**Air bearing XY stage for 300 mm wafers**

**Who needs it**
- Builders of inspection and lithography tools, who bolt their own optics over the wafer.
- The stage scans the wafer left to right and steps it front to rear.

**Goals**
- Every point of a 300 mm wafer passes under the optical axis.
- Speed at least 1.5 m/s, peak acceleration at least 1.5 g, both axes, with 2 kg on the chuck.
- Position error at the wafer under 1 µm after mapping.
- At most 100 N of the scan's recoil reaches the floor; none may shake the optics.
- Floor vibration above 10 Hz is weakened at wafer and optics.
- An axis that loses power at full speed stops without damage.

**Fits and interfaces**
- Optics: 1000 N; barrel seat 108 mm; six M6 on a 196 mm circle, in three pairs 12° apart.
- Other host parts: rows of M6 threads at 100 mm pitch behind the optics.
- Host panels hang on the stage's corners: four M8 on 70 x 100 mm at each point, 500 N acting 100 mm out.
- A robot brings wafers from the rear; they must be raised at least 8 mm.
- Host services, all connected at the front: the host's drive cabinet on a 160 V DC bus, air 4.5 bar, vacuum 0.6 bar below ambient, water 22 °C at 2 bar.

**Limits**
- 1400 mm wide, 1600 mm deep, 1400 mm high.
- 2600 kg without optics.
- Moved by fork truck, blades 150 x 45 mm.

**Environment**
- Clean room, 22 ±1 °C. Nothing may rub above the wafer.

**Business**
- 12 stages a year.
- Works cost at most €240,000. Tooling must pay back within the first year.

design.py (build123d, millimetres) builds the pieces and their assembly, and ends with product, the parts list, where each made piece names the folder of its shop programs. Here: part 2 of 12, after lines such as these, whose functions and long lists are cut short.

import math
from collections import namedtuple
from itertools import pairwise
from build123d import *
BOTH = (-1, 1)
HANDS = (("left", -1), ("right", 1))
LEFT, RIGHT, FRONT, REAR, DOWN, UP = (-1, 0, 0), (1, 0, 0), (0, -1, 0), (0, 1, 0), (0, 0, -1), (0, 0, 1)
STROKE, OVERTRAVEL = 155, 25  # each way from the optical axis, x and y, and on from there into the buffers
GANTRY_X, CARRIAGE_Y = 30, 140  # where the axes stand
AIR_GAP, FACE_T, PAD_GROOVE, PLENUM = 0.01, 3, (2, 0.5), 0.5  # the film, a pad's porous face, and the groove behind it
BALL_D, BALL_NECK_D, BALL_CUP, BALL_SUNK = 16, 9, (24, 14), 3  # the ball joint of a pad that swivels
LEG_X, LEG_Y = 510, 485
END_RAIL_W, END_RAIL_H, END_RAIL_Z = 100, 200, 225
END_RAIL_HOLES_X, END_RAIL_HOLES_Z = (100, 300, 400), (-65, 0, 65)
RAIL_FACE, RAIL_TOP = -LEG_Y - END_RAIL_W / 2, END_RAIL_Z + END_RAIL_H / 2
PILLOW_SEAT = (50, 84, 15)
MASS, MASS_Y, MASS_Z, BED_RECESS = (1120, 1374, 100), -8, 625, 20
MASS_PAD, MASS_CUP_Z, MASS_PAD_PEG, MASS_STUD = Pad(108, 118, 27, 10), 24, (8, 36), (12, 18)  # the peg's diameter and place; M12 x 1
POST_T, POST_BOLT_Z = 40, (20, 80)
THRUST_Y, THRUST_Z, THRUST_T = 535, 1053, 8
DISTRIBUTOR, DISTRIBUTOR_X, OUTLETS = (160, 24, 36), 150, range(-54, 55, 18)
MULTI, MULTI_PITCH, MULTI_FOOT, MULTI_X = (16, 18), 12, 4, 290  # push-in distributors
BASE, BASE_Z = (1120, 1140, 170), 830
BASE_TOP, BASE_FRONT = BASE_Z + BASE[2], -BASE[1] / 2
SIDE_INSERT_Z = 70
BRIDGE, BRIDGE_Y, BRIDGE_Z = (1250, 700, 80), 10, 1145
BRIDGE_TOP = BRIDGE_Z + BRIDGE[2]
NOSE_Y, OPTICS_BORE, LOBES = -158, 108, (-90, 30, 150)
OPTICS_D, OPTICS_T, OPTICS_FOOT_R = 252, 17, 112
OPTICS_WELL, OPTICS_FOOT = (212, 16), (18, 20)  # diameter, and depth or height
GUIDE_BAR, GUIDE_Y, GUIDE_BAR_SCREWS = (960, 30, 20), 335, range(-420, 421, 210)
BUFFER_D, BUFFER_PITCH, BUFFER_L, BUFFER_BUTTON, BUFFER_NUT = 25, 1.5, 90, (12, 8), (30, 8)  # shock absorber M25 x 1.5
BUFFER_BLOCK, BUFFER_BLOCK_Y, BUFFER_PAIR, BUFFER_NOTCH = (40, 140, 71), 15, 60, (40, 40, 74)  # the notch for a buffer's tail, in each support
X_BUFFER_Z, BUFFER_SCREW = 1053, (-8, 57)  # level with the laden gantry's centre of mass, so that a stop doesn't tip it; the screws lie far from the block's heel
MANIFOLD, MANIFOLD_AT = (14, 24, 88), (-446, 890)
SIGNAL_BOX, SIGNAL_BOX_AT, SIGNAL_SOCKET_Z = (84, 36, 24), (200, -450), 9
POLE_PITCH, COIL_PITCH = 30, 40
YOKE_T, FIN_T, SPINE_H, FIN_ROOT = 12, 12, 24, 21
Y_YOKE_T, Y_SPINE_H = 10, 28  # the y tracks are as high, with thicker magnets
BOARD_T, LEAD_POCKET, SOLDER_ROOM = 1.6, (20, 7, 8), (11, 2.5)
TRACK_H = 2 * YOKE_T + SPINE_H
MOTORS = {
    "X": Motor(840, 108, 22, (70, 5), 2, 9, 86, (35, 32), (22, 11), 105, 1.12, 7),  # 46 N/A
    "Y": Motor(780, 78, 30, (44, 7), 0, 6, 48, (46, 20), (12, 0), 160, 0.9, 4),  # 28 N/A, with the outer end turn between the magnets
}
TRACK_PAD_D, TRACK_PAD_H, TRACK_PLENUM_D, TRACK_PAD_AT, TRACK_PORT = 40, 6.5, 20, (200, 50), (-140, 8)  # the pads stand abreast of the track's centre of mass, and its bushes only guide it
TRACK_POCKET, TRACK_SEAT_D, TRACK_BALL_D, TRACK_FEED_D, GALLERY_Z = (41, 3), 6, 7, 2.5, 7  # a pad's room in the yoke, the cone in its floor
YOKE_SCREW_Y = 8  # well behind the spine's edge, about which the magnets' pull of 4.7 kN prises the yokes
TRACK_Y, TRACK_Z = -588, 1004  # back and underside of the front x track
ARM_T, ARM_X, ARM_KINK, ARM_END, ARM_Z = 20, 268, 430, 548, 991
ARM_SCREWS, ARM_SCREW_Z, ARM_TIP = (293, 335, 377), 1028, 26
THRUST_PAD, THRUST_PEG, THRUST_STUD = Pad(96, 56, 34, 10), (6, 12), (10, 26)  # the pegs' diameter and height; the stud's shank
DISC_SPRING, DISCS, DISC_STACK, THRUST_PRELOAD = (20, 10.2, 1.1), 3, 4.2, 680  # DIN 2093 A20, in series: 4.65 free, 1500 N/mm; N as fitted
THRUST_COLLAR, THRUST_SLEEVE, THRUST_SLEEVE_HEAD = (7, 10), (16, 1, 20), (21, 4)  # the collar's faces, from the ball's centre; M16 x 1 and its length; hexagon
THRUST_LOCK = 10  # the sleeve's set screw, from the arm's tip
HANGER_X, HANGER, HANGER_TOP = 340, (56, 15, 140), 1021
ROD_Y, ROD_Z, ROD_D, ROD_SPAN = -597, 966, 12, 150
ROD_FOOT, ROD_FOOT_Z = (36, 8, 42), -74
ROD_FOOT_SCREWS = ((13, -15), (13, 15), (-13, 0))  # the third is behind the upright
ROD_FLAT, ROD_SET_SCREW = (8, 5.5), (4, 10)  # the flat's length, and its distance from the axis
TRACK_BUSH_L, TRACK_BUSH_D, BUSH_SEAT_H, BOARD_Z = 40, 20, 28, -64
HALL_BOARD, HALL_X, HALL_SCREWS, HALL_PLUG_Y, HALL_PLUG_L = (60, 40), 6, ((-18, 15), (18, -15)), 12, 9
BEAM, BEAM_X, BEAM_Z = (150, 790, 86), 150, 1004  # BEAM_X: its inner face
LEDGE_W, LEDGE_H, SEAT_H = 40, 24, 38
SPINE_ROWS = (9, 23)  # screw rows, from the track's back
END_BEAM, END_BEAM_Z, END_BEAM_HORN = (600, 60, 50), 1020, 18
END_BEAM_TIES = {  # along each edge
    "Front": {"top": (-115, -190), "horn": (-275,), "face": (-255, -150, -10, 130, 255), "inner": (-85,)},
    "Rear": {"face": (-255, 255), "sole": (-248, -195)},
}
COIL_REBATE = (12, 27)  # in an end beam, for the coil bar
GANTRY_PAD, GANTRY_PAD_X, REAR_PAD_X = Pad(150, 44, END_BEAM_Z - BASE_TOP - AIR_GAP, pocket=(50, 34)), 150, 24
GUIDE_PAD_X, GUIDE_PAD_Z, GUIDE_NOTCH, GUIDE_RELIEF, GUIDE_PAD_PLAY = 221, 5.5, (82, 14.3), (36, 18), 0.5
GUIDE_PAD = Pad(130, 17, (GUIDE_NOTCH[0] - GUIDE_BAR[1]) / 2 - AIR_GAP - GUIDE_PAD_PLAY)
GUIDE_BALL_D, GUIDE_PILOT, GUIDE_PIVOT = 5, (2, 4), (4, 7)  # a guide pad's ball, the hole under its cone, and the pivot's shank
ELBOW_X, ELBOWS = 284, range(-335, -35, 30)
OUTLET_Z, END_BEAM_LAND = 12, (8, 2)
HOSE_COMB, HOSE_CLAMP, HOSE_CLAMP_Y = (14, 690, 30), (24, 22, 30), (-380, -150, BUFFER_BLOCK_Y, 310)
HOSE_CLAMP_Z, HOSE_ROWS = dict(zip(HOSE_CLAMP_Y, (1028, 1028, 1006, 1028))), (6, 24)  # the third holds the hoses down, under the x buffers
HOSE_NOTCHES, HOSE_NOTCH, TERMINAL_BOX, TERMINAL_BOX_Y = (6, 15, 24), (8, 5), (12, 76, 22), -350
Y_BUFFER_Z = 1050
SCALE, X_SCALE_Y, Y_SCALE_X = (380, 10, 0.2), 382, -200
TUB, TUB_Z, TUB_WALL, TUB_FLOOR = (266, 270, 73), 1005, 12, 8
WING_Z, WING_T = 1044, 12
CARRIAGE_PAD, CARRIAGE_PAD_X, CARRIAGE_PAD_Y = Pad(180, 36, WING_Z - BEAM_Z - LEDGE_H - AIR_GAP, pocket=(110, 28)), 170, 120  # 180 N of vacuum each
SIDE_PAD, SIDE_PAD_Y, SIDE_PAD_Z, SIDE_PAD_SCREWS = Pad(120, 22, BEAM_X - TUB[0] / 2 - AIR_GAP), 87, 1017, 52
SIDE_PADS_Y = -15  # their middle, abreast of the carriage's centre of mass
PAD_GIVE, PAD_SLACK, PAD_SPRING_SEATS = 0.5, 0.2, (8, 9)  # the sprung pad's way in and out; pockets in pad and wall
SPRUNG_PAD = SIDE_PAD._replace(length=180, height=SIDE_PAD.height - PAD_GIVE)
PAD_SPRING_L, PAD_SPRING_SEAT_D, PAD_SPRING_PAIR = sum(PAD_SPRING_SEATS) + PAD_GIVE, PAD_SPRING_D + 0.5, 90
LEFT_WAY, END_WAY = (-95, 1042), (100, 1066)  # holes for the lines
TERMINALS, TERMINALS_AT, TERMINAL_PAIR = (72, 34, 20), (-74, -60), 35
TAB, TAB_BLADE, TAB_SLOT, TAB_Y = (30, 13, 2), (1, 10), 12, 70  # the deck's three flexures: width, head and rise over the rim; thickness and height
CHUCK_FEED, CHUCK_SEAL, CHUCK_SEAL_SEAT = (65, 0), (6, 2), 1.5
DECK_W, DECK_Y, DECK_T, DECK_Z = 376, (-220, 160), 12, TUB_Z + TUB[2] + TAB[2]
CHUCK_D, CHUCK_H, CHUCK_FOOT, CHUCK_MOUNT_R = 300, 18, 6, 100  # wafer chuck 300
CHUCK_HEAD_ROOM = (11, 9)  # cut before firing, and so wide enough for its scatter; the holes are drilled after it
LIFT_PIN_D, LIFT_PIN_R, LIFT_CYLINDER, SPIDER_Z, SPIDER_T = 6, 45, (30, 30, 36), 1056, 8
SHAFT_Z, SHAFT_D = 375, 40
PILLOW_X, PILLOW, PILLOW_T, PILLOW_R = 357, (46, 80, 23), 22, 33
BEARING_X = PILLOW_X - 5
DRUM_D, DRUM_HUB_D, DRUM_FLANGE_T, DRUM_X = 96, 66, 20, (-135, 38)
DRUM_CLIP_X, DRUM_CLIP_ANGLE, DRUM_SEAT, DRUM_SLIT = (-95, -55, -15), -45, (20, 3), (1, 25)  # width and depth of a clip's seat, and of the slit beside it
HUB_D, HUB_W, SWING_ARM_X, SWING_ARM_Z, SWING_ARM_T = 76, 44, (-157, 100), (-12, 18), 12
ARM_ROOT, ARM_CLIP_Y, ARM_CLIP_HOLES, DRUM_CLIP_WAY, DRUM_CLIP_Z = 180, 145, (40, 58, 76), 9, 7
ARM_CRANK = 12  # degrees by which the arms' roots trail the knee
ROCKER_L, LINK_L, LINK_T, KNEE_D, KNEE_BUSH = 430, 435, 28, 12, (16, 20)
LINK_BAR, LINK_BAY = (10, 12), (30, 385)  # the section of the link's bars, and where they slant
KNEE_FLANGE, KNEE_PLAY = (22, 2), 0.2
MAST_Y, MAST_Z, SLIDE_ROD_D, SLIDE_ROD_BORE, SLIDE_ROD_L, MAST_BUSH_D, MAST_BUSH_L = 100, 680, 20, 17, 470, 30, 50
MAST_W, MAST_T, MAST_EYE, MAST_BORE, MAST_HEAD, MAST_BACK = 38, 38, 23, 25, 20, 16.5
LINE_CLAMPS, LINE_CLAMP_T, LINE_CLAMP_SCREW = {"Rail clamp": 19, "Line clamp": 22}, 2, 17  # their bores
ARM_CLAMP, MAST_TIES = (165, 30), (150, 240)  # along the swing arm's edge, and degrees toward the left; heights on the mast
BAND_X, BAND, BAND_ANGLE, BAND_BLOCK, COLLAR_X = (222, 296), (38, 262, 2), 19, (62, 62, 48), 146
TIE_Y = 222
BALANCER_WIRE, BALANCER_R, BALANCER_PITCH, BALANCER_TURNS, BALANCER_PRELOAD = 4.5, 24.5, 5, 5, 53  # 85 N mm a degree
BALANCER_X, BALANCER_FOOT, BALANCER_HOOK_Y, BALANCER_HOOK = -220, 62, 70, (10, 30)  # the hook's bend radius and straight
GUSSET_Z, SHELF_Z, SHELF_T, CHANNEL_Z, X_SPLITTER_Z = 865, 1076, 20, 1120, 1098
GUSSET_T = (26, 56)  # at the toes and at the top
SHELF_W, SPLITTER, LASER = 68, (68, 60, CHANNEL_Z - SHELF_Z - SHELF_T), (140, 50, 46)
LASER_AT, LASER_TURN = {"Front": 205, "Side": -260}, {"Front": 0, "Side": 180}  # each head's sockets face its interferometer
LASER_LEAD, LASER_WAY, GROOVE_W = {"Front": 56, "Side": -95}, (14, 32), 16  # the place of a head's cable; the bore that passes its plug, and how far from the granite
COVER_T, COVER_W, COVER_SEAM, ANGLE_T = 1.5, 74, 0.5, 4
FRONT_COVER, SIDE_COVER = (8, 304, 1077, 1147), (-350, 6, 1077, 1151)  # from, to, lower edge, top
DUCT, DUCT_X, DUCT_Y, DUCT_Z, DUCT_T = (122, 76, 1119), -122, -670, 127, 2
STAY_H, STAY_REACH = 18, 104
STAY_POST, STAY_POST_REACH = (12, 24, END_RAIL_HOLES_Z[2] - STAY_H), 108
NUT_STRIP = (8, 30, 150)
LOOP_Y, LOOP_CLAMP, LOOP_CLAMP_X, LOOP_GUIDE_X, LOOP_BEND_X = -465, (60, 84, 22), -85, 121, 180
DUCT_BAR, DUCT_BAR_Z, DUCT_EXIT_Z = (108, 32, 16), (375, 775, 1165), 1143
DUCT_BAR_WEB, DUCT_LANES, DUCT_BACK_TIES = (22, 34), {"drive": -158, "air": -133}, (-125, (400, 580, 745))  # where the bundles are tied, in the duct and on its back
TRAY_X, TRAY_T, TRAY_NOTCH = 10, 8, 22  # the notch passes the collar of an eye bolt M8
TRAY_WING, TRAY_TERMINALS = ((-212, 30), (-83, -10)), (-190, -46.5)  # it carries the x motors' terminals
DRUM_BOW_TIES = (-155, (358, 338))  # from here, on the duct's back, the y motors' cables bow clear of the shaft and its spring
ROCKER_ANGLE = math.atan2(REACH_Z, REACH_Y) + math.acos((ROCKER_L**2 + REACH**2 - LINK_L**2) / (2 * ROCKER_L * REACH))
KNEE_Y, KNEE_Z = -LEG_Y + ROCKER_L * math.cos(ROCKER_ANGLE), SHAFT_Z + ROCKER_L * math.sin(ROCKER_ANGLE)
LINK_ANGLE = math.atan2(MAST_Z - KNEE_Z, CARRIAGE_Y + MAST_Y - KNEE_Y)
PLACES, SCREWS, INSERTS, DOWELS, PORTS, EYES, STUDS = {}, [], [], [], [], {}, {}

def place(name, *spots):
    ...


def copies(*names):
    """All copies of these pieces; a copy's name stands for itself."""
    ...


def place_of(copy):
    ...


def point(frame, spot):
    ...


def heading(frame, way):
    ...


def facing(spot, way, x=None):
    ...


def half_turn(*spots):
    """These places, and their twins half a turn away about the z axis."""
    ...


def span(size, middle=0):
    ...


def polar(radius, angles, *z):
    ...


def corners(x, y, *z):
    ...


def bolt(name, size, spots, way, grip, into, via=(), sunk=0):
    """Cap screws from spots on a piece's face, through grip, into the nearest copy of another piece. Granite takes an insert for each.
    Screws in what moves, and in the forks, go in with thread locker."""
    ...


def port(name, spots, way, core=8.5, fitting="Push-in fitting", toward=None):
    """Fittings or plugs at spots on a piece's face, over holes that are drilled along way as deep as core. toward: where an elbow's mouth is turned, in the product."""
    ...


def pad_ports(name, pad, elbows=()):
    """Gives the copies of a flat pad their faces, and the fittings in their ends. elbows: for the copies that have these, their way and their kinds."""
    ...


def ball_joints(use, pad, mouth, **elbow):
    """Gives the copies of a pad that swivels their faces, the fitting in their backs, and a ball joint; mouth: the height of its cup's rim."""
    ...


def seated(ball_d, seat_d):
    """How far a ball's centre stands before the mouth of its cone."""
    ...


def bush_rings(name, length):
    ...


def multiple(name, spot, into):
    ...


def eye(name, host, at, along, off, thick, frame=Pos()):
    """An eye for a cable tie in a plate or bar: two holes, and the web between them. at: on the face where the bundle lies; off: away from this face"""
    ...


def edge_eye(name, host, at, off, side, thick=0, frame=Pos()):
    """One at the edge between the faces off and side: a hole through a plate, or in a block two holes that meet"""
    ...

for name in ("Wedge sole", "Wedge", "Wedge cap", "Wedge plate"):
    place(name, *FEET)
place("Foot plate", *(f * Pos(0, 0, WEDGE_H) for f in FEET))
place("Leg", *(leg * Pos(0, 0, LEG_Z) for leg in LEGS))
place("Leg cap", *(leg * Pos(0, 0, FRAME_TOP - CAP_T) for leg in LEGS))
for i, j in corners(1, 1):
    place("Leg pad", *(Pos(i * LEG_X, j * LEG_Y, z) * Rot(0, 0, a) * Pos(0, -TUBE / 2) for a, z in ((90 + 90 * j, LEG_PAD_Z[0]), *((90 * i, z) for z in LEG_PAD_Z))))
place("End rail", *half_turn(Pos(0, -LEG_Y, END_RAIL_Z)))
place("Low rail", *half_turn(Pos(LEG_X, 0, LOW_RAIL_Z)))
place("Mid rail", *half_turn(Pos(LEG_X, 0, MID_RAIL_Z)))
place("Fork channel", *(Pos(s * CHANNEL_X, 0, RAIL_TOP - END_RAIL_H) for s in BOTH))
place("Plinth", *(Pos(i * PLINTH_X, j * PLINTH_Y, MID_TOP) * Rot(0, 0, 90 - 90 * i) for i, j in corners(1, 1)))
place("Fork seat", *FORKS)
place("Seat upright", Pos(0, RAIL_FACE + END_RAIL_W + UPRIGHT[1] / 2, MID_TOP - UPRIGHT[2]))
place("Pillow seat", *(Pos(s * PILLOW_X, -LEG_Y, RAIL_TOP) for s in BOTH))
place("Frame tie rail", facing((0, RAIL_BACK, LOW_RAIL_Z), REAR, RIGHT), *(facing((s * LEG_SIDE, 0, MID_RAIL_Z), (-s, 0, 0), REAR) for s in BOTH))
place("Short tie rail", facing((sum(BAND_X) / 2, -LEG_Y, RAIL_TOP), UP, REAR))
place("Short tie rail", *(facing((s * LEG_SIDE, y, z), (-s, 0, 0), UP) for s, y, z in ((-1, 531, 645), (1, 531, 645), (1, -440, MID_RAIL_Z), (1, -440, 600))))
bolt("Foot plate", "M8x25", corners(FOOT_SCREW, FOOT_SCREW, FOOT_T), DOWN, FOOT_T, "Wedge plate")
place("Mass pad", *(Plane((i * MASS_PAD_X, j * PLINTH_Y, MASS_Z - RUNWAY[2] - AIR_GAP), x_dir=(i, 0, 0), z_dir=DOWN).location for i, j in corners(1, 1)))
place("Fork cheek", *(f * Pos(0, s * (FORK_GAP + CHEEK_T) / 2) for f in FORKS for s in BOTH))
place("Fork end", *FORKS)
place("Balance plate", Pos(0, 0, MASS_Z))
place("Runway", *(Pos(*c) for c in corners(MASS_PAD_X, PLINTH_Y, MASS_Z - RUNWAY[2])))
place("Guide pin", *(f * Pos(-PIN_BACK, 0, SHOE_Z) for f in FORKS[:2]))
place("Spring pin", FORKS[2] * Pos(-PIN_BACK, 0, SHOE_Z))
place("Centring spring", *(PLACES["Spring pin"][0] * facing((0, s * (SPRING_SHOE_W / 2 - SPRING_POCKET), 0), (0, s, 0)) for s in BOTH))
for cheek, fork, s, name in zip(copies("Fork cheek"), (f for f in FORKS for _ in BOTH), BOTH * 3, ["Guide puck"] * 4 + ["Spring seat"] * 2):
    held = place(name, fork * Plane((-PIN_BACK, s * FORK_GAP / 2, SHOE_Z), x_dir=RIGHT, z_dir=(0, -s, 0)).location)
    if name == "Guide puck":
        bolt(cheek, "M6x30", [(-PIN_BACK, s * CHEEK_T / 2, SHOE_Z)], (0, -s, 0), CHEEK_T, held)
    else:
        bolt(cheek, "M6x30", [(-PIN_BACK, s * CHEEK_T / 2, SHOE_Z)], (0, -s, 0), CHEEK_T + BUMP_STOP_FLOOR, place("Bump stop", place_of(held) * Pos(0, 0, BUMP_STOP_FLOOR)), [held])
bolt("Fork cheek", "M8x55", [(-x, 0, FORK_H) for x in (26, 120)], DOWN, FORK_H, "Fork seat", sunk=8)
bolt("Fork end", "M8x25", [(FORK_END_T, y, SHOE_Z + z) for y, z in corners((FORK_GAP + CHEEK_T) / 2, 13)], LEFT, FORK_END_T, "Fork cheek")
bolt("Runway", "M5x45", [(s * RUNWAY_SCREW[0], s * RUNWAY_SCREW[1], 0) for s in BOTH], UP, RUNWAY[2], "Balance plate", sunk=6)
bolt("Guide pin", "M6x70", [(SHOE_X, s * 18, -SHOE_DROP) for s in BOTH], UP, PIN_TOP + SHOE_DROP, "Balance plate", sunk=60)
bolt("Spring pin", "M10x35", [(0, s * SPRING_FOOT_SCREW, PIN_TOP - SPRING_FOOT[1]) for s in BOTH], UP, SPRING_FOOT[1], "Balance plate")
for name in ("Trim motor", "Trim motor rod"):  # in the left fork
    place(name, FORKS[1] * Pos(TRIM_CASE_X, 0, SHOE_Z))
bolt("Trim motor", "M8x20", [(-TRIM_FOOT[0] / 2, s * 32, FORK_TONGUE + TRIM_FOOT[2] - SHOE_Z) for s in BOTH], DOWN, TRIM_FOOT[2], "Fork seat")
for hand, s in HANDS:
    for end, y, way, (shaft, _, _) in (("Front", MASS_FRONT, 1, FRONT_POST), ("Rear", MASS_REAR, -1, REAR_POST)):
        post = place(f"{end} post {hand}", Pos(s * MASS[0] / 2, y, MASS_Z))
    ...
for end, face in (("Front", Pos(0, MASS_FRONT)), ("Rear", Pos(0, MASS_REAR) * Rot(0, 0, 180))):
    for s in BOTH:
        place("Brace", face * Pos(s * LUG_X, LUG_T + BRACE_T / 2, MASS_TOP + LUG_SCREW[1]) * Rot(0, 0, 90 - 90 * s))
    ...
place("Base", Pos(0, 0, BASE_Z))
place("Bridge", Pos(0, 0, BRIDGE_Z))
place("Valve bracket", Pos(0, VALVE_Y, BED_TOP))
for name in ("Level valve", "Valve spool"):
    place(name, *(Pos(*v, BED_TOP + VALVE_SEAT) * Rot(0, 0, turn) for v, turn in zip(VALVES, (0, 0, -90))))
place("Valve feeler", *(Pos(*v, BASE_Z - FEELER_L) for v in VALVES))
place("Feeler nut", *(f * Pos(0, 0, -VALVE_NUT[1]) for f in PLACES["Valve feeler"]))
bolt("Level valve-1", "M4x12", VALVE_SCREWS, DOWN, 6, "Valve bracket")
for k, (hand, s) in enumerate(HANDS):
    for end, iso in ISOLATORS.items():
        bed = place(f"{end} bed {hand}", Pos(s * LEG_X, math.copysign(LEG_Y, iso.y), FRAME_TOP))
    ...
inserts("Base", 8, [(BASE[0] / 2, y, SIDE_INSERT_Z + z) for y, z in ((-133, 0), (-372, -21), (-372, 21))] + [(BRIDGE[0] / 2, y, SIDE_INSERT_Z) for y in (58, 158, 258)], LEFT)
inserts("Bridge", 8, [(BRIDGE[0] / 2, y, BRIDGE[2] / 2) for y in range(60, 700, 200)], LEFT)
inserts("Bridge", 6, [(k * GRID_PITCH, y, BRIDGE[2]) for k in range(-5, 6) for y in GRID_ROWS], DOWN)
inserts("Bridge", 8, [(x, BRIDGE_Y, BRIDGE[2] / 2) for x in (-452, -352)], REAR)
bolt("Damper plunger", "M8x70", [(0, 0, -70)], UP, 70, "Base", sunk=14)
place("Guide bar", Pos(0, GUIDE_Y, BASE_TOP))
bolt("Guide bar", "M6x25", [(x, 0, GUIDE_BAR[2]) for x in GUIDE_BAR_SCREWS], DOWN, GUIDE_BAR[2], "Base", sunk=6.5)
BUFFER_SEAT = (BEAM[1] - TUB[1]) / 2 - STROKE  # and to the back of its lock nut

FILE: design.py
for s in BOTH:
    place("Buffer block", Pos(s * (STROKE + BEAM_X + BEAM[0] + BUFFER_SEAT - BUFFER_NUT[1] - BUFFER_BLOCK[0] / 2), BUFFER_BLOCK_Y, BASE_TOP) * Rot(0, 0, 90 - 90 * s))
    place("Buffer", *(facing((s * (STROKE + BEAM_X + BEAM[0]), y, X_BUFFER_Z), (s, 0, 0)) for y in span(BUFFER_PAIR, BUFFER_BLOCK_Y)))
bolt("Buffer block", "M12x40", [(BUFFER_SCREW[0], s * BUFFER_SCREW[1], BUFFER_BLOCK[2]) for s in BOTH], DOWN, BUFFER_BLOCK[2], "Base", sunk=BUFFER_BLOCK[2] - 20)
place("Scale", *half_turn(Pos(0, -X_SCALE_Y, BASE_TOP)))
place("Air manifold", Pos(BASE[0] / 2, *MANIFOLD_AT))
MANIFOLD_PORTS, MANIFOLD_GALLERY = (14, 76), 5
port("Air manifold", [(MANIFOLD_GALLERY, 0, MANIFOLD[2])], DOWN, MANIFOLD[2] - MANIFOLD_PORTS[0] + 3, "Plug")
place("Elbow", *(PLACES["Air manifold"][0] * Pos(MANIFOLD[0], 0, z) * Rot(0, 90, 0) * Rot(0, 0, a) for z, a in zip(MANIFOLD_PORTS, (0, 90))))
bolt("Air manifold", "M4x20", [(MANIFOLD[0], 6, z) for z in (34, 58)], LEFT, MANIFOLD[0], "Base", sunk=4)
place("Air distributor", Pos(DISTRIBUTOR_X, RAIL_FACE + END_RAIL_W, END_RAIL_Z))
port("Air distributor", [(x, DISTRIBUTOR[1], 0) for x in OUTLETS], FRONT)
port("Air distributor", [(DISTRIBUTOR[0] / 2, DISTRIBUTOR[1] / 2, 0)], LEFT, DISTRIBUTOR[0] / 2 - OUTLETS[0] + 4, "Hose fitting")
ball_joints("Mass", MASS_PAD, MASS_CUP_Z)
multiple("Right multiple", Pos(MULTI_X, 0, BASE_Z) * Rot(180, 0, -90), "Base")  # for the tracks' bearings
bolt("Air distributor", "M5x25", [(s * 70, DISTRIBUTOR[1], -10) for s in BOTH], FRONT, DISTRIBUTOR[1], "End rail", sunk=7)
place("Signal box", Pos(*SIGNAL_BOX_AT, BASE_Z - SIGNAL_BOX[2]))
bolt("Signal box", "M4x20", [(s * 24, 0, 0) for s in BOTH], UP, SIGNAL_BOX[2], "Base", sunk=12)
place("Granite tie rail", *half_turn(facing((0, BASE_FRONT + 3, BASE_Z), DOWN, RIGHT)), facing((MULTI_X - 25, 0, BASE_Z), DOWN, REAR))
GRANITE_MOUNTS = [place("Tie mount", facing((BASE[0] / 2 - 55, y, BASE_Z), DOWN, RIGHT)) for y in (-370, LASER_LEAD["Side"])]

# ---- Bridge fittings and interferometers
place("Optics foot", *(Pos(*p) for p in polar(OPTICS_FOOT_R, LOBES, BRIDGE_TOP - OPTICS_WELL[1])))
place("Optics mount", Pos(0, 0, BRIDGE_TOP - OPTICS_WELL[1] + OPTICS_FOOT[1]))
bolt("Optics mount", "M6x40", polar(OPTICS_FOOT_R, LOBES, OPTICS_T), DOWN, OPTICS_T + OPTICS_FOOT[1], "Bridge", ["Optics foot"], sunk=9)
place("Nose plate", Pos(0, NOSE_Y, BRIDGE_TOP))
place("Bridge strap", Pos(-596, BRIDGE_Y, BRIDGE_Z))
for z, into in ((16, "Bridge"), (-26, "Support left")):
    bolt("Bridge strap", "M8x25", [(0, -18, z)], REAR, 18, into, sunk=8)
place("Slot cover", Pos(BRIDGE[0] / 2, 27, BRIDGE_Z))
bolt("Slot cover", "M4x10", [(2, y, -46) for y in (22, 122)], LEFT, 2, "Support right")
place("X beam channel", Pos(136, 0, CHANNEL_Z))
place("Channel angle", Pos(402, BRIDGE_Y, BRIDGE_Z))
place("X interferometer", Pos(502, -25, X_SPLITTER_Z))
bolt("Channel angle", "M8x20", [(s * 50, -ANGLE_T, BRIDGE[2] / 2) for s in BOTH], REAR, ANGLE_T, "Bridge")
bolt("Channel angle", "M4x12", [(s * 50, -29, ANGLE_T) for s in BOTH], DOWN, ANGLE_T, "X beam channel")
bolt("X beam channel", "M4x30", [(14, 19, 0)], UP, BRIDGE_Z - CHANNEL_Z, "Bridge", sunk=4.5)
bolt("X interferometer", "M4x60", [(s * 28, -60, 34) for s in BOTH], REAR, 60, "X beam channel", sunk=8)
FRONT_FACE, SIDE_FACE = Pos(0, BASE_FRONT), Pos(BASE[0] / 2, 0) * Rot(0, 0, 90)
SHELF_MID = SHELF_W / 2 - GUSSET_T[1]
for end, face, toes, seats, cover, cover_screws in (
    ("Front", FRONT_FACE, (-4, 196), (42, 180), FRONT_COVER, (26, 66)),
    ("Side", SIDE_FACE, (-233, -33), (-210, -40), SIDE_COVER, (-122, -84)),
):
    place(f"{end} gusset", face * Pos(0, 0, GUSSET_Z))
    place(f"{end} shelf", face * Pos(0, SHELF_MID, SHELF_Z))
    place(f"{end} laser cover", face * Pos(0, -GUSSET_T[1], cover[3]))
    head = place("Laser head", face * Pos(LASER_AT[end], SHELF_MID, SHELF_Z + SHELF_T) * Rot(0, 0, LASER_TURN[end]))
    bolt(f"{end} gusset", "M12x40", [(u, -40, BASE_Z + SIDE_INSERT_Z - GUSSET_Z) for u in toes], REAR, 40, "Base", sunk=20)
    bolt(f"{end} shelf", "M6x20", [(u, 17 - SHELF_W / 2, SHELF_T) for u in seats], DOWN, SHELF_T, f"{end} gusset", sunk=12)
    bolt(head, "M4x12", [(s * (LASER[0] / 2 + 6), y, 5) for s, y in ((-1, 0), (1, -18), (1, 18))], DOWN, 5, f"{end} shelf")
    bolt(f"{end} laser cover", "M4x8", [(u, -COVER_T, SHELF_Z + 15 - cover[3]) for u in cover_screws], REAR, COVER_T, f"{end} shelf")
place("Y interferometer", FRONT_FACE * Pos(-5, SHELF_MID, SHELF_Z + SHELF_T))
place("Y beam channel", FRONT_FACE * Pos(-5, SHELF_MID, CHANNEL_Z))
place("Reference mirror", Pos(120, 0, BRIDGE_Z) * Rot(0, 0, 90), Pos(0, NOSE_Y + 20, BRIDGE_Z))
bolt("Front shelf", "M4x50", [(-5 + x, y, 0) for x, y in corners(26, 22)], UP, CHANNEL_Z - SHELF_Z, "Y beam channel", ["Y interferometer"], sunk=4.5)

# ---- X tracks. A track's own frame: x along it, y from its back to its mouth, z from its underside.
X_TRACKS = half_turn(Pos(0, TRACK_Y, TRACK_Z))
place("X lower yoke", *X_TRACKS)
place("X upper yoke", *(t * Pos(0, 0, YOKE_T) for t in X_TRACKS))
TRACK_PADS, TRACK_LIFT = [(s * TRACK_PAD_AT[0], TRACK_PAD_AT[1]) for s in BOTH], TRACK_Z - BASE_TOP - AIR_GAP
for name in ("Track pad", "Track pad face"):
    place(name, *(t * Pos(*spot, -TRACK_LIFT) for t in X_TRACKS for spot in TRACK_PADS))
port("X lower yoke", [(*TRACK_PORT, 0)], UP)
port("X lower yoke", [(TRACK_PORT[0], MOTORS["X"].width, GALLERY_Z)], FRONT, fitting="Plug")
port("X lower yoke", [(MOTORS["X"].length / 2, TRACK_PAD_AT[1], GALLERY_Z)], LEFT, MOTORS["X"].length / 2 + TRACK_PAD_AT[0] + 3, "Plug")
bolt("X lower yoke", "M6x16", [(x, YOKE_SCREW_Y, 0) for x in range(-400, 401, 160)], UP, YOKE_T, "X upper yoke", sunk=6.5)
for hand, s in HANDS:
    place(f"Reaction arm {hand}", *half_turn(Pos(s * ARM_X, TRACK_Y, ARM_Z)))
    bolt(f"Reaction arm {hand}", "M6x25", [(s * (x - ARM_X), -ARM_T, ARM_SCREW_Z - ARM_Z) for x in ARM_SCREWS], REAR, ARM_T, "X upper yoke", sunk=6)
THRUST_PAD_L = MASS[0] / 2 + POST_T - ARM_END - AIR_GAP
HANGER_BACK = TRACK_Y - ARM_T - ROD_Y
for turn in half_turn(Pos()):
    for hand, s in HANDS:
        pad = place("Thrust pad", turn * Plane((s * (ARM_END + THRUST_PAD_L), -THRUST_Y, THRUST_Z), x_dir=REAR, z_dir=(-s, 0, 0)).location)
        springs = place("Disc springs", place_of(pad) * Pos(0, 0, THRUST_PAD.height - BALL_SUNK + THRUST_COLLAR[1]))
        place("Thrust sleeve", place_of(springs) * Pos(0, 0, DISC_STACK + THRUST_SLEEVE_HEAD[1]))
        place("Sleeve lock", turn * facing((s * (ARM_END - THRUST_LOCK), THRUST_SLEEVE[0] / 2 + ROD_SET_SCREW[1] - THRUST_Y, THRUST_Z), REAR))
        for name in ("Track rod", "Track bush", "Hanger"):
            hanger = place(name, turn * Pos(s * HANGER_X, ROD_Y, ROD_Z))
        place("Rod bracket", *(place_of(hanger) * Pos(k * ROD_SPAN / 2, 0) for k in BOTH))
        bolt(hanger, "M6x20", [(k * 14, HANGER_BACK - HANGER[1], 45) for k in BOTH], REAR, HANGER[1], f"Reaction arm {hand}", sunk=6)
for hanger in PLACES["Hanger"][:2]:  # the rear track goes with the front one
    place("Hall board", hanger * Pos(-HALL_X, HANGER_BACK, BOARD_Z) * Rot(-90, 0, 0))
    place("Position magnet", hanger * Pos(0, BASE_FRONT - ROD_Y, BOARD_Z) * Rot(90, 0, 0))
bolt("Hall board", "M3x8", [(HALL_X + x, y, BOARD_T) for x, y in HALL_SCREWS], DOWN, BOARD_T, "Hanger")
ball_joints("Thrust", THRUST_PAD, THRUST_PAD.height, fitting="Push-in elbow", toward=DOWN)
bush_rings("Track bush", TRACK_BUSH_L)
for hanger in copies("Hanger"):
    port(hanger, [(11, 0, -BUSH_SEAT_H / 2)], UP, fitting="Push-in elbow", toward=RIGHT if place_of(hanger).position.X > 0 else LEFT)
bolt("Rod bracket", "M4x16", [(x, BASE_FRONT - ROD_Y - ROD_FOOT[1], z + ROD_FOOT_Z) for x, z in ROD_FOOT_SCREWS], REAR, ROD_FOOT[1], "Base")
TRACK_SET_SCREWS = [place("Set screw", b * facing((0, -ROD_FLAT[1] - ROD_SET_SCREW[1], 0), FRONT)) for b in PLACES["Rod bracket"][1::2]]

# ---- Gantry
GANTRY = Pos(GANTRY_X, 0)
Y_TRACKS = [GANTRY * t for t in half_turn(Pos(-BEAM_X - LEDGE_W - MOTORS["Y"].width, 0, BEAM_Z + SEAT_H) * Rot(0, 0, -90))]
place("Y lower yoke", *Y_TRACKS)
place("Y upper yoke", *(t * Pos(0, 0, Y_YOKE_T + Y_SPINE_H) for t in Y_TRACKS))
place("Y spine", *(t * Pos(0, 0, Y_YOKE_T) for t in Y_TRACKS))
for axis, tracks, yoke in (("X", X_TRACKS, YOKE_T), ("Y", Y_TRACKS, Y_YOKE_T)):
    mid = MOTORS[axis].width - MOTORS[axis].lip - MOTORS[axis].magnet[0] / 2
    place(f"{axis} magnet row", *(t * Pos(0, mid, yoke) for t in tracks), *(t * Pos(0, mid, TRACK_H - yoke) * Rot(180, 0, 0) for t in tracks))
END_BEAMS = [GANTRY * e for e in half_turn(Pos(0, -(BEAM[1] + END_BEAM[1]) / 2, END_BEAM_Z))]
OUTER = BEAM_X + BEAM[0]
GUIDE_BALL_OUT = seated(GUIDE_BALL_D, GUIDE_BALL_D)
GUIDE_STUD_SEAT = (BEAM[1] - GUIDE_NOTCH[0]) / 2 - GUIDE_Y + GUIDE_PAD_PLAY - GUIDE_BALL_OUT  # from the ball's centre to the beam's end

for k, (hand, s) in enumerate(HANDS):
    beam = place(f"Beam {hand}", GANTRY * Pos(s * BEAM_X, 0, BEAM_Z))
    back, front = ([(n * POLE_PITCH, y, Y_YOKE_T) for n in range(-11, 12)] for y in SPINE_ROWS)  # one row closes the track, the other holds it down
    bolt(f"Y upper yoke-{k + 1}", "M5x45", back, DOWN, Y_YOKE_T + Y_SPINE_H, "Y lower yoke", ["Y spine"])
    bolt(f"Y upper yoke-{k + 1}", "M5x55", front, DOWN, TRACK_H, beam, ["Y spine", "Y lower yoke"])
    for side in BOTH:
        face = (s * GUIDE_PAD_X, GUIDE_Y + side * (GUIDE_BAR[1] / 2 + AIR_GAP), BEAM_Z + GUIDE_PAD_Z)
        pad = place("Guide pad", GANTRY * Plane(face, x_dir=(-s, 0, 0), z_dir=(0, side, 0)).location)
        place("Guide pivot" if side < 0 else "Guide stud", place_of(pad) * Pos(0, 0, GUIDE_PAD.height + GUIDE_BALL_OUT))
    outward = Rot(0, 0, 90 - 90 * s)
    comb = place("Hose comb", GANTRY * Pos(s * OUTER, 36, BEAM_Z + BEAM[2] - HOSE_COMB[2]) * outward)
    bolt(comb, "M4x12", [(4, y, HOSE_COMB[2] / 2) for y in (-300, 0, 300)], LEFT, 4, beam)
    for y in HOSE_CLAMP_Y:
        clamp = place("Hose clamp", GANTRY * Pos(s * OUTER, y, HOSE_CLAMP_Z[y]) * outward)
        bolt(clamp, "M4x30", [(HOSE_CLAMP[0], 0, HOSE_CLAMP[2] / 2)], LEFT, HOSE_CLAMP[0], beam, sunk=2)
place("Terminal box", GANTRY * Pos(OUTER, TERMINAL_BOX_Y, BEAM_Z + BEAM[2] - TERMINAL_BOX[2]))
bolt("Terminal box", "M3x16", [(TERMINAL_BOX[0], n * 30, TERMINAL_BOX[2] / 2) for n in BOTH], LEFT, TERMINAL_BOX[0], "Beam right", sunk=3)
place("Beam elbow", *(GANTRY * Pos(-ELBOW_X, y, BEAM_Z + BEAM[2]) * Rot(0, 0, 180) for y in ELBOWS))
for y, fitting in zip(ELBOWS, ["Push-in fitting"] * 8 + ["Long elbow", "Push-in elbow"]):  # the last two hoses keep close, for the buffer block
    port("Beam left", [(-BEAM[0], y, OUTLET_Z)], RIGHT, OUTER - ELBOW_X, fitting, REAR)
COIL_SEAT_Y = COIL_REBATE[0] - END_BEAM[1] / 2
X_COILS = [e * Pos(0, COIL_SEAT_Y, TRACK_Z + TRACK_H / 2 - END_BEAM_Z) * Rot(0, 0, 180) for e in END_BEAMS]
place("X coil bar", *X_COILS)
for end, frame, pads in (("Front", END_BEAMS[0], (-GANTRY_PAD_X, GANTRY_PAD_X)), ("Rear", END_BEAMS[1], (REAR_PAD_X,))):
    beam = place(f"{end} end beam", frame)
    place("Gantry pad", *(Pos(point(frame, (x, COIL_REBATE[0] / 2, -GANTRY_PAD.height))) * Rot(0, 0, 180 * (x > 0)) for x in pads))
    bolt(beam, "M6x50", [(x, COIL_REBATE[0] / 2, END_BEAM[2]) for x in pads], DOWN, END_BEAM[2], "Gantry pad", sunk=9)
    for s in BOTH:
        hand = "right" if heading(frame, (s, 0, 0)).X > 0 else "left"
        bolt(beam, "M8x55", [(s * x, COIL_SEAT_Y, 11) for x in (215, 284)], REAR, END_BEAM[1] - COIL_REBATE[0], f"Beam {hand}", sunk=9)
        bolt(beam, "M8x65", [(s * 284, -END_BEAM[1] / 2, 38)], REAR, END_BEAM[1], f"Beam {hand}", sunk=9)
    bolt(beam, "M5x45", [(s * x, END_BEAM[1] / 2, 18.5) for s in BOTH for x in (60, 130)], FRONT, END_BEAM[1] - COIL_REBATE[0], "X coil bar", sunk=12)
    place("Buffer", frame * facing((0, END_BEAM[1] / 2 + BUFFER_SEAT, Y_BUFFER_Z - END_BEAM_Z), FRONT))
    head = place("X read head", frame * Pos(0, END_BEAM[1] / 2, BASE_TOP + 1 - END_BEAM_Z))
    bolt(head, "M3x25", [(s * 12, 22, 25) for s in BOTH], FRONT, 22, beam, sunk=3)
place("Buffer rod", *PLACES["Buffer"])
pad_ports("Gantry pad", GANTRY_PAD)
pad_ports("Guide pad", GUIDE_PAD, {pad: (way, "Long elbow") for pad, way in zip(copies("Guide pad"), (FRONT, UP) * 2)})
place("Loop tray", GANTRY * Pos(TRAY_X, LOOP_Y, END_BEAM_Z + END_BEAM[2]))
bolt("Loop tray", "M4x12", [(x, 34, TRAY_T) for x in (45, 150)], DOWN, TRAY_T, "Front end beam", sunk=4.5)
TRAY = PLACES["Loop tray"][0]
BEAM_MOUNT = place("Tie mount", END_BEAMS[1] * Pos(-180, 0, END_BEAM[2]) * Rot(0, 0, 38))
place("Gantry terminals", TRAY * Pos(*TRAY_TERMINALS, TRAY_T) * Rot(0, 0, -90))
for k, x in enumerate((-110, -165), 1):
    edge_eye(f"tray edge {k}", "Loop tray-1", (x, TRAY_WING[1][1], TRAY_T), REAR, UP, TRAY_T, TRAY)
for name, spots in (("motor", ((-150, -58), (-42, -32), (80, -32), (200, -32))), ("encoder", ((-70, -68), (50, -32), (170, -32)))):
    for k, spot in enumerate(spots, 1):
        eye(f"under tray {name} {k}", "Loop tray-1", (*spot, 0), RIGHT, DOWN, TRAY_T, TRAY)
BEAM_EDGES = {  # of an end beam: the edge, the face on which the bundle lies, and the other face
    "top": ((-END_BEAM[1] / 2, END_BEAM[2]), UP, FRONT),
    "horn": ((-END_BEAM[1] / 2, END_BEAM[2] + END_BEAM_HORN), UP, FRONT),
    "face": ((-END_BEAM[1] / 2, COIL_REBATE[1]), FRONT, DOWN),
    "inner": ((END_BEAM[1] / 2, END_BEAM[2]), UP, REAR),
    "sole": ((COIL_SEAT_Y, 0), DOWN, FRONT),
}
for (end, ties), frame in zip(END_BEAM_TIES.items(), END_BEAMS):
    for kind, places in ties.items():
        for k, x in enumerate(places, 1):
            edge_eye(f"{end.lower()} {kind} {k}", f"{end} end beam-1", (x, *BEAM_EDGES[kind][0]), *BEAM_EDGES[kind][1:], frame=frame)

# ---- Carriage. A coil unit's own frame: x along it, y from the bar's back into the track, z from its middle.
CARRIAGE = Pos(GANTRY_X, CARRIAGE_Y)
COIL_X = BEAM_X + LEDGE_W + MOTORS["Y"].width - MOTORS["Y"].spine - 2 - MOTORS["Y"].fin - MOTORS["Y"].bar[0]
Y_COILS = [CARRIAGE * c for c in half_turn(Pos(-COIL_X, 0, BEAM_Z + SEAT_H + TRACK_H / 2) * Rot(0, 0, 90))]
place("Y coil bar", *Y_COILS)


def coil_length(motor):
    return motor.coils * COIL_PITCH + 10


def winding_spots(motor):
    return [((k - (motor.coils - 1) / 2) * COIL_PITCH, 0) for k in range(motor.coils)]


LINK_BOARD_SEAT = Pos(0, -FIN_ROOT) * Rot(-90, 0, 0)
for (axis, motor), units in zip(MOTORS.items(), (X_COILS, Y_COILS)):
    place(f"{axis} coil fin", *(u * Pos(0, motor.bar[0]) for u in units))
    place(f"{axis} winding", *(f * Pos(*w) for f in PLACES[f"{axis} coil fin"] for w in winding_spots(motor)))
    place(f"{axis} link board", *(f * LINK_BOARD_SEAT for f in PLACES[f"{axis} coil fin"]))
    for s in BOTH:
        port(f"{axis} coil bar", [(s * coil_length(motor) / 2, *motor.water)], (-s, 0, 0), fitting="Hose fitting")
place("Carriage", CARRIAGE * Pos(0, 0, TUB_Z))
TUB_INSIDE = CARRIAGE * Pos(0, 0, TUB_Z + TUB_FLOOR)
for s, j in ((-1, 0), (1, -1), (1, 1)):
    y, side_y, along = j * CARRIAGE_PAD_Y, SIDE_PADS_Y + j * SIDE_PAD_Y, FRONT if j < 0 else REAR
    place("Carriage pad", CARRIAGE * Plane((s * CARRIAGE_PAD_X, y, WING_Z - CARRIAGE_PAD.height), x_dir=along, z_dir=UP).location)
    bolt("Carriage", "M4x12", [(s * CARRIAGE_PAD_X, y, WING_Z + WING_T - TUB_Z)], DOWN, WING_T, "Carriage pad", sunk=6.5)
    name, slack, give, screws = ("Side pad", 0, 0, [side_y]) if s > 0 else ("Sprung pad", PAD_SLACK, PAD_GIVE, span(SIDE_PAD_SCREWS, side_y))  # its screws are locked short of the wall, and only guide it
    pad = place(name, CARRIAGE * Plane((s * (BEAM_X - AIR_GAP), side_y, SIDE_PAD_Z), x_dir=along, z_dir=(-s, 0, 0)).location)
    bolt("Carriage", "M4x20", [(s * (TUB[0] / 2 - TUB_WALL - slack), v, SIDE_PAD_Z - TUB_Z) for v in screws], (s, 0, 0), slack + TUB_WALL + give, pad)
place("Pad spring", *(CARRIAGE * facing((PAD_SPRING_SEATS[1] - TUB[0] / 2, y, SIDE_PAD_Z), LEFT) for y in span(PAD_SPRING_PAIR, SIDE_PADS_Y)))
pad_ports("Carriage pad", CARRIAGE_PAD, {"Carriage pad-2": (LEFT, "Long elbow", "Push-in elbow"), "Carriage pad-3": (LEFT, "Push-in elbow", "Long elbow")})
pad_ports("Sprung pad", SPRUNG_PAD)
pad_ports("Side pad", SIDE_PAD, {pad: (LEFT, "Push-in elbow") for pad in copies("Side pad")})
bolt("Y coil bar", "M4x25", [(s * x, 5, MOTORS["Y"].bar[1] / 2) for s in BOTH for x in (52, 105)], DOWN, MOTORS["Y"].bar[1], "Carriage", sunk=4.5)
for name, x in (("Air multiple", 45), ("Vacuum multiple", 85)):
    multiple(name, TUB_INSIDE * Pos(x, -70) * Rot(0, 0, -90), "Carriage")
place("Carriage terminals", TUB_INSIDE * Pos(*TERMINALS_AT))
for name, into in (("Carriage terminals", "Carriage"), ("Gantry terminals", "Loop tray")):
    bolt(name, "M4x20", [(s * 28, 0, TERMINALS[2]) for s in BOTH], DOWN, TERMINALS[2], into, sunk=6.5)
for k, (x, y) in enumerate(((-70, 50), (70, -50)), 1):
    eye(f"tub front {k}", "Carriage-1", (x, -TUB[1] / 2, END_WAY[1] + 3), RIGHT, FRONT, TUB_WALL, CARRIAGE)
    eye(f"tub left {k}", "Carriage-1", (TUB_WALL - TUB[0] / 2, y, WING_Z - 8), REAR, RIGHT, TUB_WALL, CARRIAGE)
for name, x, z in (("tub motor", 40, 1052), ("tub pads", -30, LEFT_WAY[1])):
    eye(name, "Carriage-1", (x, TUB_WALL - TUB[1] / 2, z), RIGHT, REAR, TUB_WALL, CARRIAGE)
TUB_MOUNT = place("Tie mount", TUB_INSIDE * Pos(TERMINALS_AT[0] - 4, 30) * Rot(0, 0, 90))
place("Mast grommet", TUB_INSIDE * Pos(0, MAST_Y))
place("Deck", CARRIAGE * Pos(0, 0, DECK_Z))
TABS = [Pos(0, -TUB[1] / 2), *(Pos(s * TUB[0] / 2, TAB_Y) * Rot(0, 0, 90 * s) for s in BOTH)]  # on the tub's outside, y inward
bolt("Deck", "M5x20", [point(t, (0, TUB_WALL / 2, DECK_T)) for t in TABS], DOWN, DECK_T, "Carriage")
DECK_TOP = CARRIAGE * Pos(0, 0, DECK_Z + DECK_T)
CHUCK_MOUNTS, LIFT_PINS, HEAD_SCREWS = polar(CHUCK_MOUNT_R, (90, 210, 330)), polar(LIFT_PIN_R, LOBES), [(21, s * 12) for s in BOTH]
DECK_BUSHES = {3: [(Y_SCALE_X + x, y) for x, y in HEAD_SCREWS], 4: CHUCK_MOUNTS, 6: [CHUCK_FEED]}
for d, spots in DECK_BUSHES.items():
    place(f"Deck bush M{d}", *(CARRIAGE * Pos(*spot, DECK_Z) for spot in spots))
port("Deck bush M6", [(0, 0, 0)], UP, DECK_T, "Hose fitting")
place("Chuck seal", DECK_TOP * Pos(*CHUCK_FEED, -CHUCK_SEAL_SEAT / 2))
place("Stage mirror", DECK_TOP)
place("Chuck", DECK_TOP)
place("Wafer", DECK_TOP * Pos(0, 0, CHUCK_H))
bolt("Chuck", "M4x16", [(*m, CHUCK_H) for m in CHUCK_MOUNTS], DOWN, CHUCK_H, "Deck bush M4", sunk=CHUCK_HEAD_ROOM[1])
place("Scale", GANTRY * Pos(Y_SCALE_X, 0, BEAM_Z + BEAM[2]) * Rot(0, 0, 90))
place("Y read head", DECK_TOP * Pos(Y_SCALE_X, 0))
bolt("Y read head", "M3x16", [(*spot, 14) for spot in HEAD_SCREWS], DOWN, 14, "Deck bush M3", sunk=4)
DECK_MOUNT = place("Tie mount", DECK_TOP * Pos(12 - DECK_W / 2, DECK_Y[1] - 20) * Rot(0, 0, 90))
for name in ("Lift cylinder", "Lift cylinder rod"):
    place(name, TUB_INSIDE)
port("Lift cylinder", [(-LIFT_CYLINDER[0] / 2, 0, 7)], RIGHT, fitting="Hose fitting")
place("Lift spider", CARRIAGE * Pos(0, 0, SPIDER_Z))
place("Lift pin", *(CARRIAGE * Pos(*p, SPIDER_Z) for p in LIFT_PINS))
bolt("Lift cylinder", "M3x35", [(s * 10, s * 10, LIFT_CYLINDER[2]) for s in BOTH], DOWN, LIFT_CYLINDER[2], "Carriage", sunk=7)
bolt("Lift spider", "M4x10", [(0, 0, SPIDER_T)], DOWN, SPIDER_T, "Lift cylinder rod", sunk=4.5)
for name in ("Supply mast", "Mast bush"):
    place(name, CARRIAGE * Pos(0, MAST_Y, MAST_Z))
bush_rings("Mast bush", MAST_BUSH_L)
bolt("Carriage", "M5x16", [(x, MAST_Y + y, TUB_FLOOR) for x, y in corners(26, 10)], DOWN, TUB_FLOOR, "Supply mast")
port("Supply mast", [(0, 0, -MAST_EYE)], UP, MAST_EYE - MAST_BUSH_D / 2 + 1)
for k, z in enumerate(MAST_TIES, 1):
    eye(f"mast {k}", "Supply mast-1", (0, MAST_BACK, z), UP, FRONT, MAST_T / 2 - MAST_BACK, PLACES["Supply mast"][0])

# ---- Supply linkage. The own frames of rocker and link: x along the pivot, y along the arm.
SHAFT = Pos(0, -LEG_Y, SHAFT_Z)
ROCKER, BANDS = SHAFT * Rot(math.degrees(ROCKER_ANGLE) - ARM_CRANK, 0, 0), SHAFT * Rot(BAND_ANGLE, 0, 0)
LINK = Pos(0, KNEE_Y, KNEE_Z) * Rot(math.degrees(LINK_ANGLE), 0, 0)
LINK_X = [x - s * (SWING_ARM_T / 2 + KNEE_FLANGE[1] + KNEE_PLAY) for x, s in zip(SWING_ARM_X, BOTH)]
PILLOWS = [SHAFT * p for p in half_turn(Pos(PILLOW_X, 0))]
PILLOW_FOOT = RAIL_TOP + PILLOW_SEAT[2] - SHAFT_Z
place("Pillow block", *PILLOWS)
place("Bearing cap", *(p * facing((PILLOW_T / 2, 0, 0), RIGHT) for p in PILLOWS))
for name in ("Bearing outer ring", "Bearing inner ring"):
    place(name, *(p * facing((BEARING_X - PILLOW_X, 0, 0), RIGHT) for p in PILLOWS))
bolt("Pillow block", "M5x30", corners(17, 33, PILLOW_FOOT + PILLOW[2]), DOWN, PILLOW[2], "Pillow seat")
bolt("Bearing cap", "M3x12", polar(24.5, range(45, 360, 90), 5), DOWN, 5, "Pillow block")
place("Swing shaft", ROCKER)
HOOK = heading(ROCKER, (0, BALANCER_HOOK_Y, SWING_ARM_Z[0] - BALANCER_WIRE / 2))
BALANCER_LEG = math.sqrt(HOOK.length**2 - BALANCER_R**2)
BALANCER_WRAP = 360 * BALANCER_TURNS + 180 - math.degrees(math.atan2(HOOK.Z, HOOK.Y) + math.atan2(BALANCER_LEG, BALANCER_R))
BALANCER_L = BALANCER_PITCH * BALANCER_WRAP / 360
BALANCER = SHAFT * Plane((BALANCER_X, 0, 0), x_dir=FRONT, z_dir=RIGHT).location
place("Balancer spring", BALANCER)

place("Cable drum", ROCKER * Pos(DRUM_X[1], 0))
place("Drum flange", ROCKER * Pos(DRUM_X[1], 0))
CLIP_SEATS = [Rot(DRUM_CLIP_ANGLE, 0, 0) * Pos(x - DRUM_X[1], 0, DRUM_D / 2 - DRUM_SEAT[1]) for x in DRUM_CLIP_X]
DRUM_SLIT_FLOOR = Pos((DRUM_SEAT[0] + DRUM_SLIT[0]) / 2, 0, DRUM_SEAT[1] - DRUM_SLIT[1])
place("Drum clip", *(PLACES["Cable drum"][0] * c for c in CLIP_SEATS))
place("Swing arm", *(ROCKER * Pos(x, 0) for x in SWING_ARM_X))
place("Arm clip", ROCKER * Pos(SWING_ARM_X[1], ARM_CLIP_Y, SWING_ARM_Z[1]))
place("Band collar", BANDS * Pos(COLLAR_X, 0))
place("Band tie", BANDS * Pos(COLLAR_X, TIE_Y, BAND_BLOCK[2] / 2))
place("Band block", *(BANDS * Pos(x, 0) for x in BAND_X))
place("Cable band", *(BANDS * Pos(x, 0, BAND_BLOCK[2] / 2) for x in BAND_X))
place("Band plate", *(BANDS * Pos(x, 0, BAND_BLOCK[2] / 2 + BAND[2]) for x in BAND_X))
bolt("Drum flange", "M5x25", [(DRUM_FLANGE_T, *p) for p in polar(40, range(0, 360, 60))], LEFT, DRUM_FLANGE_T, "Cable drum", sunk=5)
bolt("Drum flange", "M8x25", [(DRUM_FLANGE_T + 10, DRUM_HUB_D / 2, 0)], FRONT, (DRUM_HUB_D - SHAFT_D) / 2, "Swing shaft", sunk=2)
bolt("Drum clip", "M5x20", [(0, 0, 12)], DOWN, 12, "Cable drum")
bolt("Swing arm", "M8x30", [(0, 0, HUB_D / 2)], DOWN, (HUB_D - SHAFT_D) / 2, "Swing shaft", sunk=2)
bolt("Band collar", "M8x30", [(0, 0, 34)], DOWN, 34 - SHAFT_D / 2, "Swing shaft", sunk=2)
bolt("Band block", "M6x20", [(0, -BAND_BLOCK[1] / 2, 0)], REAR, (BAND_BLOCK[1] - SHAFT_D) / 2, "Swing shaft", sunk=4)
bolt("Band plate", "M6x20", corners(25, 25, 6), DOWN, 6 + BAND[2], "Band block", ["Cable band"])
bolt("Cable band", "M4x10", [(s * 10, TIE_Y, BAND[2]) for s in BOTH], DOWN, BAND[2], "Band tie")
bolt("Band tie", "M6x20", [(0, 0, 0)], DOWN, 10, "Band collar")
bolt("Arm clip", "M6x20", [(s * 12, 0, 8) for s in BOTH], DOWN, 8, "Swing arm")
place("Supply link", LINK)
place("Knee bush", LINK * facing((LINK_X[0], 0, 0), RIGHT), LINK * facing((LINK_X[1], 0, 0), LEFT))
place("Slide rod", LINK * Pos(0, LINK_L))
ROD_SET_SCREWS = [place("Set screw", LINK * facing((x, LINK_L + SLIDE_ROD_D / 2 - AIR_GAP + ROD_SET_SCREW[1], 0), REAR)) for x in span(SLIDE_ROD_L - KNEE_BUSH[1])]
KNEE = polar(ROCKER_L, [ARM_CRANK])[0]
place("Knee pin", *(ROCKER * Pos(x, *KNEE) * Rot(0, 0, turn) for x, turn in zip(SWING_ARM_X, (0, 180))))
bolt("Swing arm", "M4x16", [(0, KNEE[0], KNEE[1] + 15)], DOWN, 15 - KNEE_D / 2, "Knee pin")
LINK_BARS = [(x - s * KNEE_BUSH[1] / 2, s * (SLIDE_ROD_L - KNEE_BUSH[1]) / 2) for x, s in zip(LINK_X, BOTH)]  # the middle of each at the knee and at the rod
LINK_LUG = (LINK_BARS[0][0] + (LINK_BARS[0][1] - LINK_BARS[0][0]) / 6, LINK_BAY[0] + (LINK_BAY[1] - LINK_BAY[0]) / 6)
ARM_HEEL = (KNEE[0] + 15, KNEE[1] - 18)
ARM_SLANT = math.degrees(math.atan2(ARM_HEEL[1] - SWING_ARM_Z[0], ARM_HEEL[0] - ARM_ROOT))
BUNDLE_X = COLLAR_X + 30
for name, spot, into in (  # the carriage's lines are held on each side of each joint
    ("Rail clamp", Pos(BUNDLE_X, -LEG_Y - 15, RAIL_TOP), "End rail"),
    ("Line clamp", ROCKER * Pos(SWING_ARM_X[1], ARM_ROOT, SWING_ARM_Z[0]) * Rot(ARM_SLANT, 180, 0) * Pos(0, ARM_CLAMP[0]) * Rot(0, 0, -ARM_CLAMP[1]) * Pos(-LINE_CLAMP_SCREW, 0), "Swing arm"),
    ("Line clamp", LINK * Pos(*LINK_LUG, -LINK_T / 2) * Rot(0, 180, 0) * Pos(-LINE_CLAMP_SCREW, 0), "Supply link"),
    ("Line clamp", PLACES["Supply mast"][0] * Pos(0, -MAST_T / 2, 30) * Rot(90, 0, 0), "Supply mast"),
):
    bolt(place(name, spot), "M4x8", [(LINE_CLAMP_SCREW, 0, LINE_CLAMP_T)], DOWN, LINE_CLAMP_T, into)
eye("band tie", "Band tie-1", (BUNDLE_X - COLLAR_X, 0, -10), REAR, DOWN, 10, PLACES["Band tie"][0])

# ---- Duct and service panel
place("Duct", Pos(DUCT_X, DUCT_Y, DUCT_Z))
place("Duct lid", Pos(DUCT_X, DUCT_Y, DUCT_Z))
DUCT_BACK = DUCT_Y + DUCT[1]
for z in END_RAIL_HOLES_Z:
    place("Duct stay", Pos(DUCT_X + DUCT[0] / 2, RAIL_FACE, END_RAIL_Z + z))
    place("Duct spacer", facing((-END_RAIL_HOLES_X[0], RAIL_FACE, END_RAIL_Z + z), FRONT))
    bolt("Duct", "M6x70", [(-END_RAIL_HOLES_X[0] - DUCT_X, DUCT[1] - DUCT_T, END_RAIL_Z + z - DUCT_Z)], REAR, RAIL_FACE - DUCT_BACK + DUCT_T, "End rail", ["Duct spacer"])
bolt("Duct stay", "M8x20", [(33, -10, 0)], REAR, 10, "End rail")
place("Nut strip", Pos(DUCT_X + DUCT[0] / 2 - DUCT_T - NUT_STRIP[0] / 2, RAIL_FACE - STAY_REACH, END_RAIL_Z - NUT_STRIP[2] / 2))
bolt("Duct stay", "M5x30", [(22, -STAY_REACH, 0)], LEFT, 22 + DUCT_T, "Nut strip", ["Duct"], sunk=2)
place("Stay post", *(stay * Pos(STAY_POST[0] / 2, -STAY_POST_REACH, STAY_H / 2) for stay in PLACES["Duct stay"][:2]))
bolt("Stay post", "M4x20", [(STAY_POST[0] / 2, s * 6, STAY_POST[2] / 2) for s in BOTH], LEFT, STAY_POST[0] + DUCT_T, "Nut strip", ["Duct"])
place("Duct bar", *(Pos(DUCT_X + DUCT[0] / 2 - DUCT_T, DUCT_Y + 36, z) for z in DUCT_BAR_Z))
bolt("Duct", "M3x8", [(DUCT[0] / 2, 36 + y, height + z - DUCT_Z) for height in DUCT_BAR_Z for y, z in corners(12, 4)], LEFT, DUCT_T, "Duct bar")
for name, x in DUCT_LANES.items():
    for k, z in enumerate(DUCT_BAR_Z[:2], 1):
        eye(f"{name} bar {k}", f"Duct bar-{k}", (x, PLACES["Duct bar"][0].position.Y + DUCT_BAR_WEB[0], z), UP, FRONT, DUCT_BAR_WEB[1] - DUCT_BAR_WEB[0])
    eye(f"{name} bar 3", "Duct bar-3", (x, PLACES["Duct bar"][0].position.Y + sum(DUCT_BAR_WEB) / 2, DUCT_BAR_Z[2] + DUCT_BAR[2] / 2), REAR, UP, DUCT_BAR[2])
for k, z in enumerate(DUCT_BACK_TIES[1], 1):
    eye(f"duct back {k}", "Duct-1", (DUCT_BACK_TIES[0], DUCT_BACK, z), UP, REAR, DUCT_T)
for (hand, _), z in zip(HANDS, DRUM_BOW_TIES[1]):
    eye(f"{hand} drum bow", "Duct-1", (DRUM_BOW_TIES[0], DUCT_BACK, z), LEFT, REAR, DUCT_T)
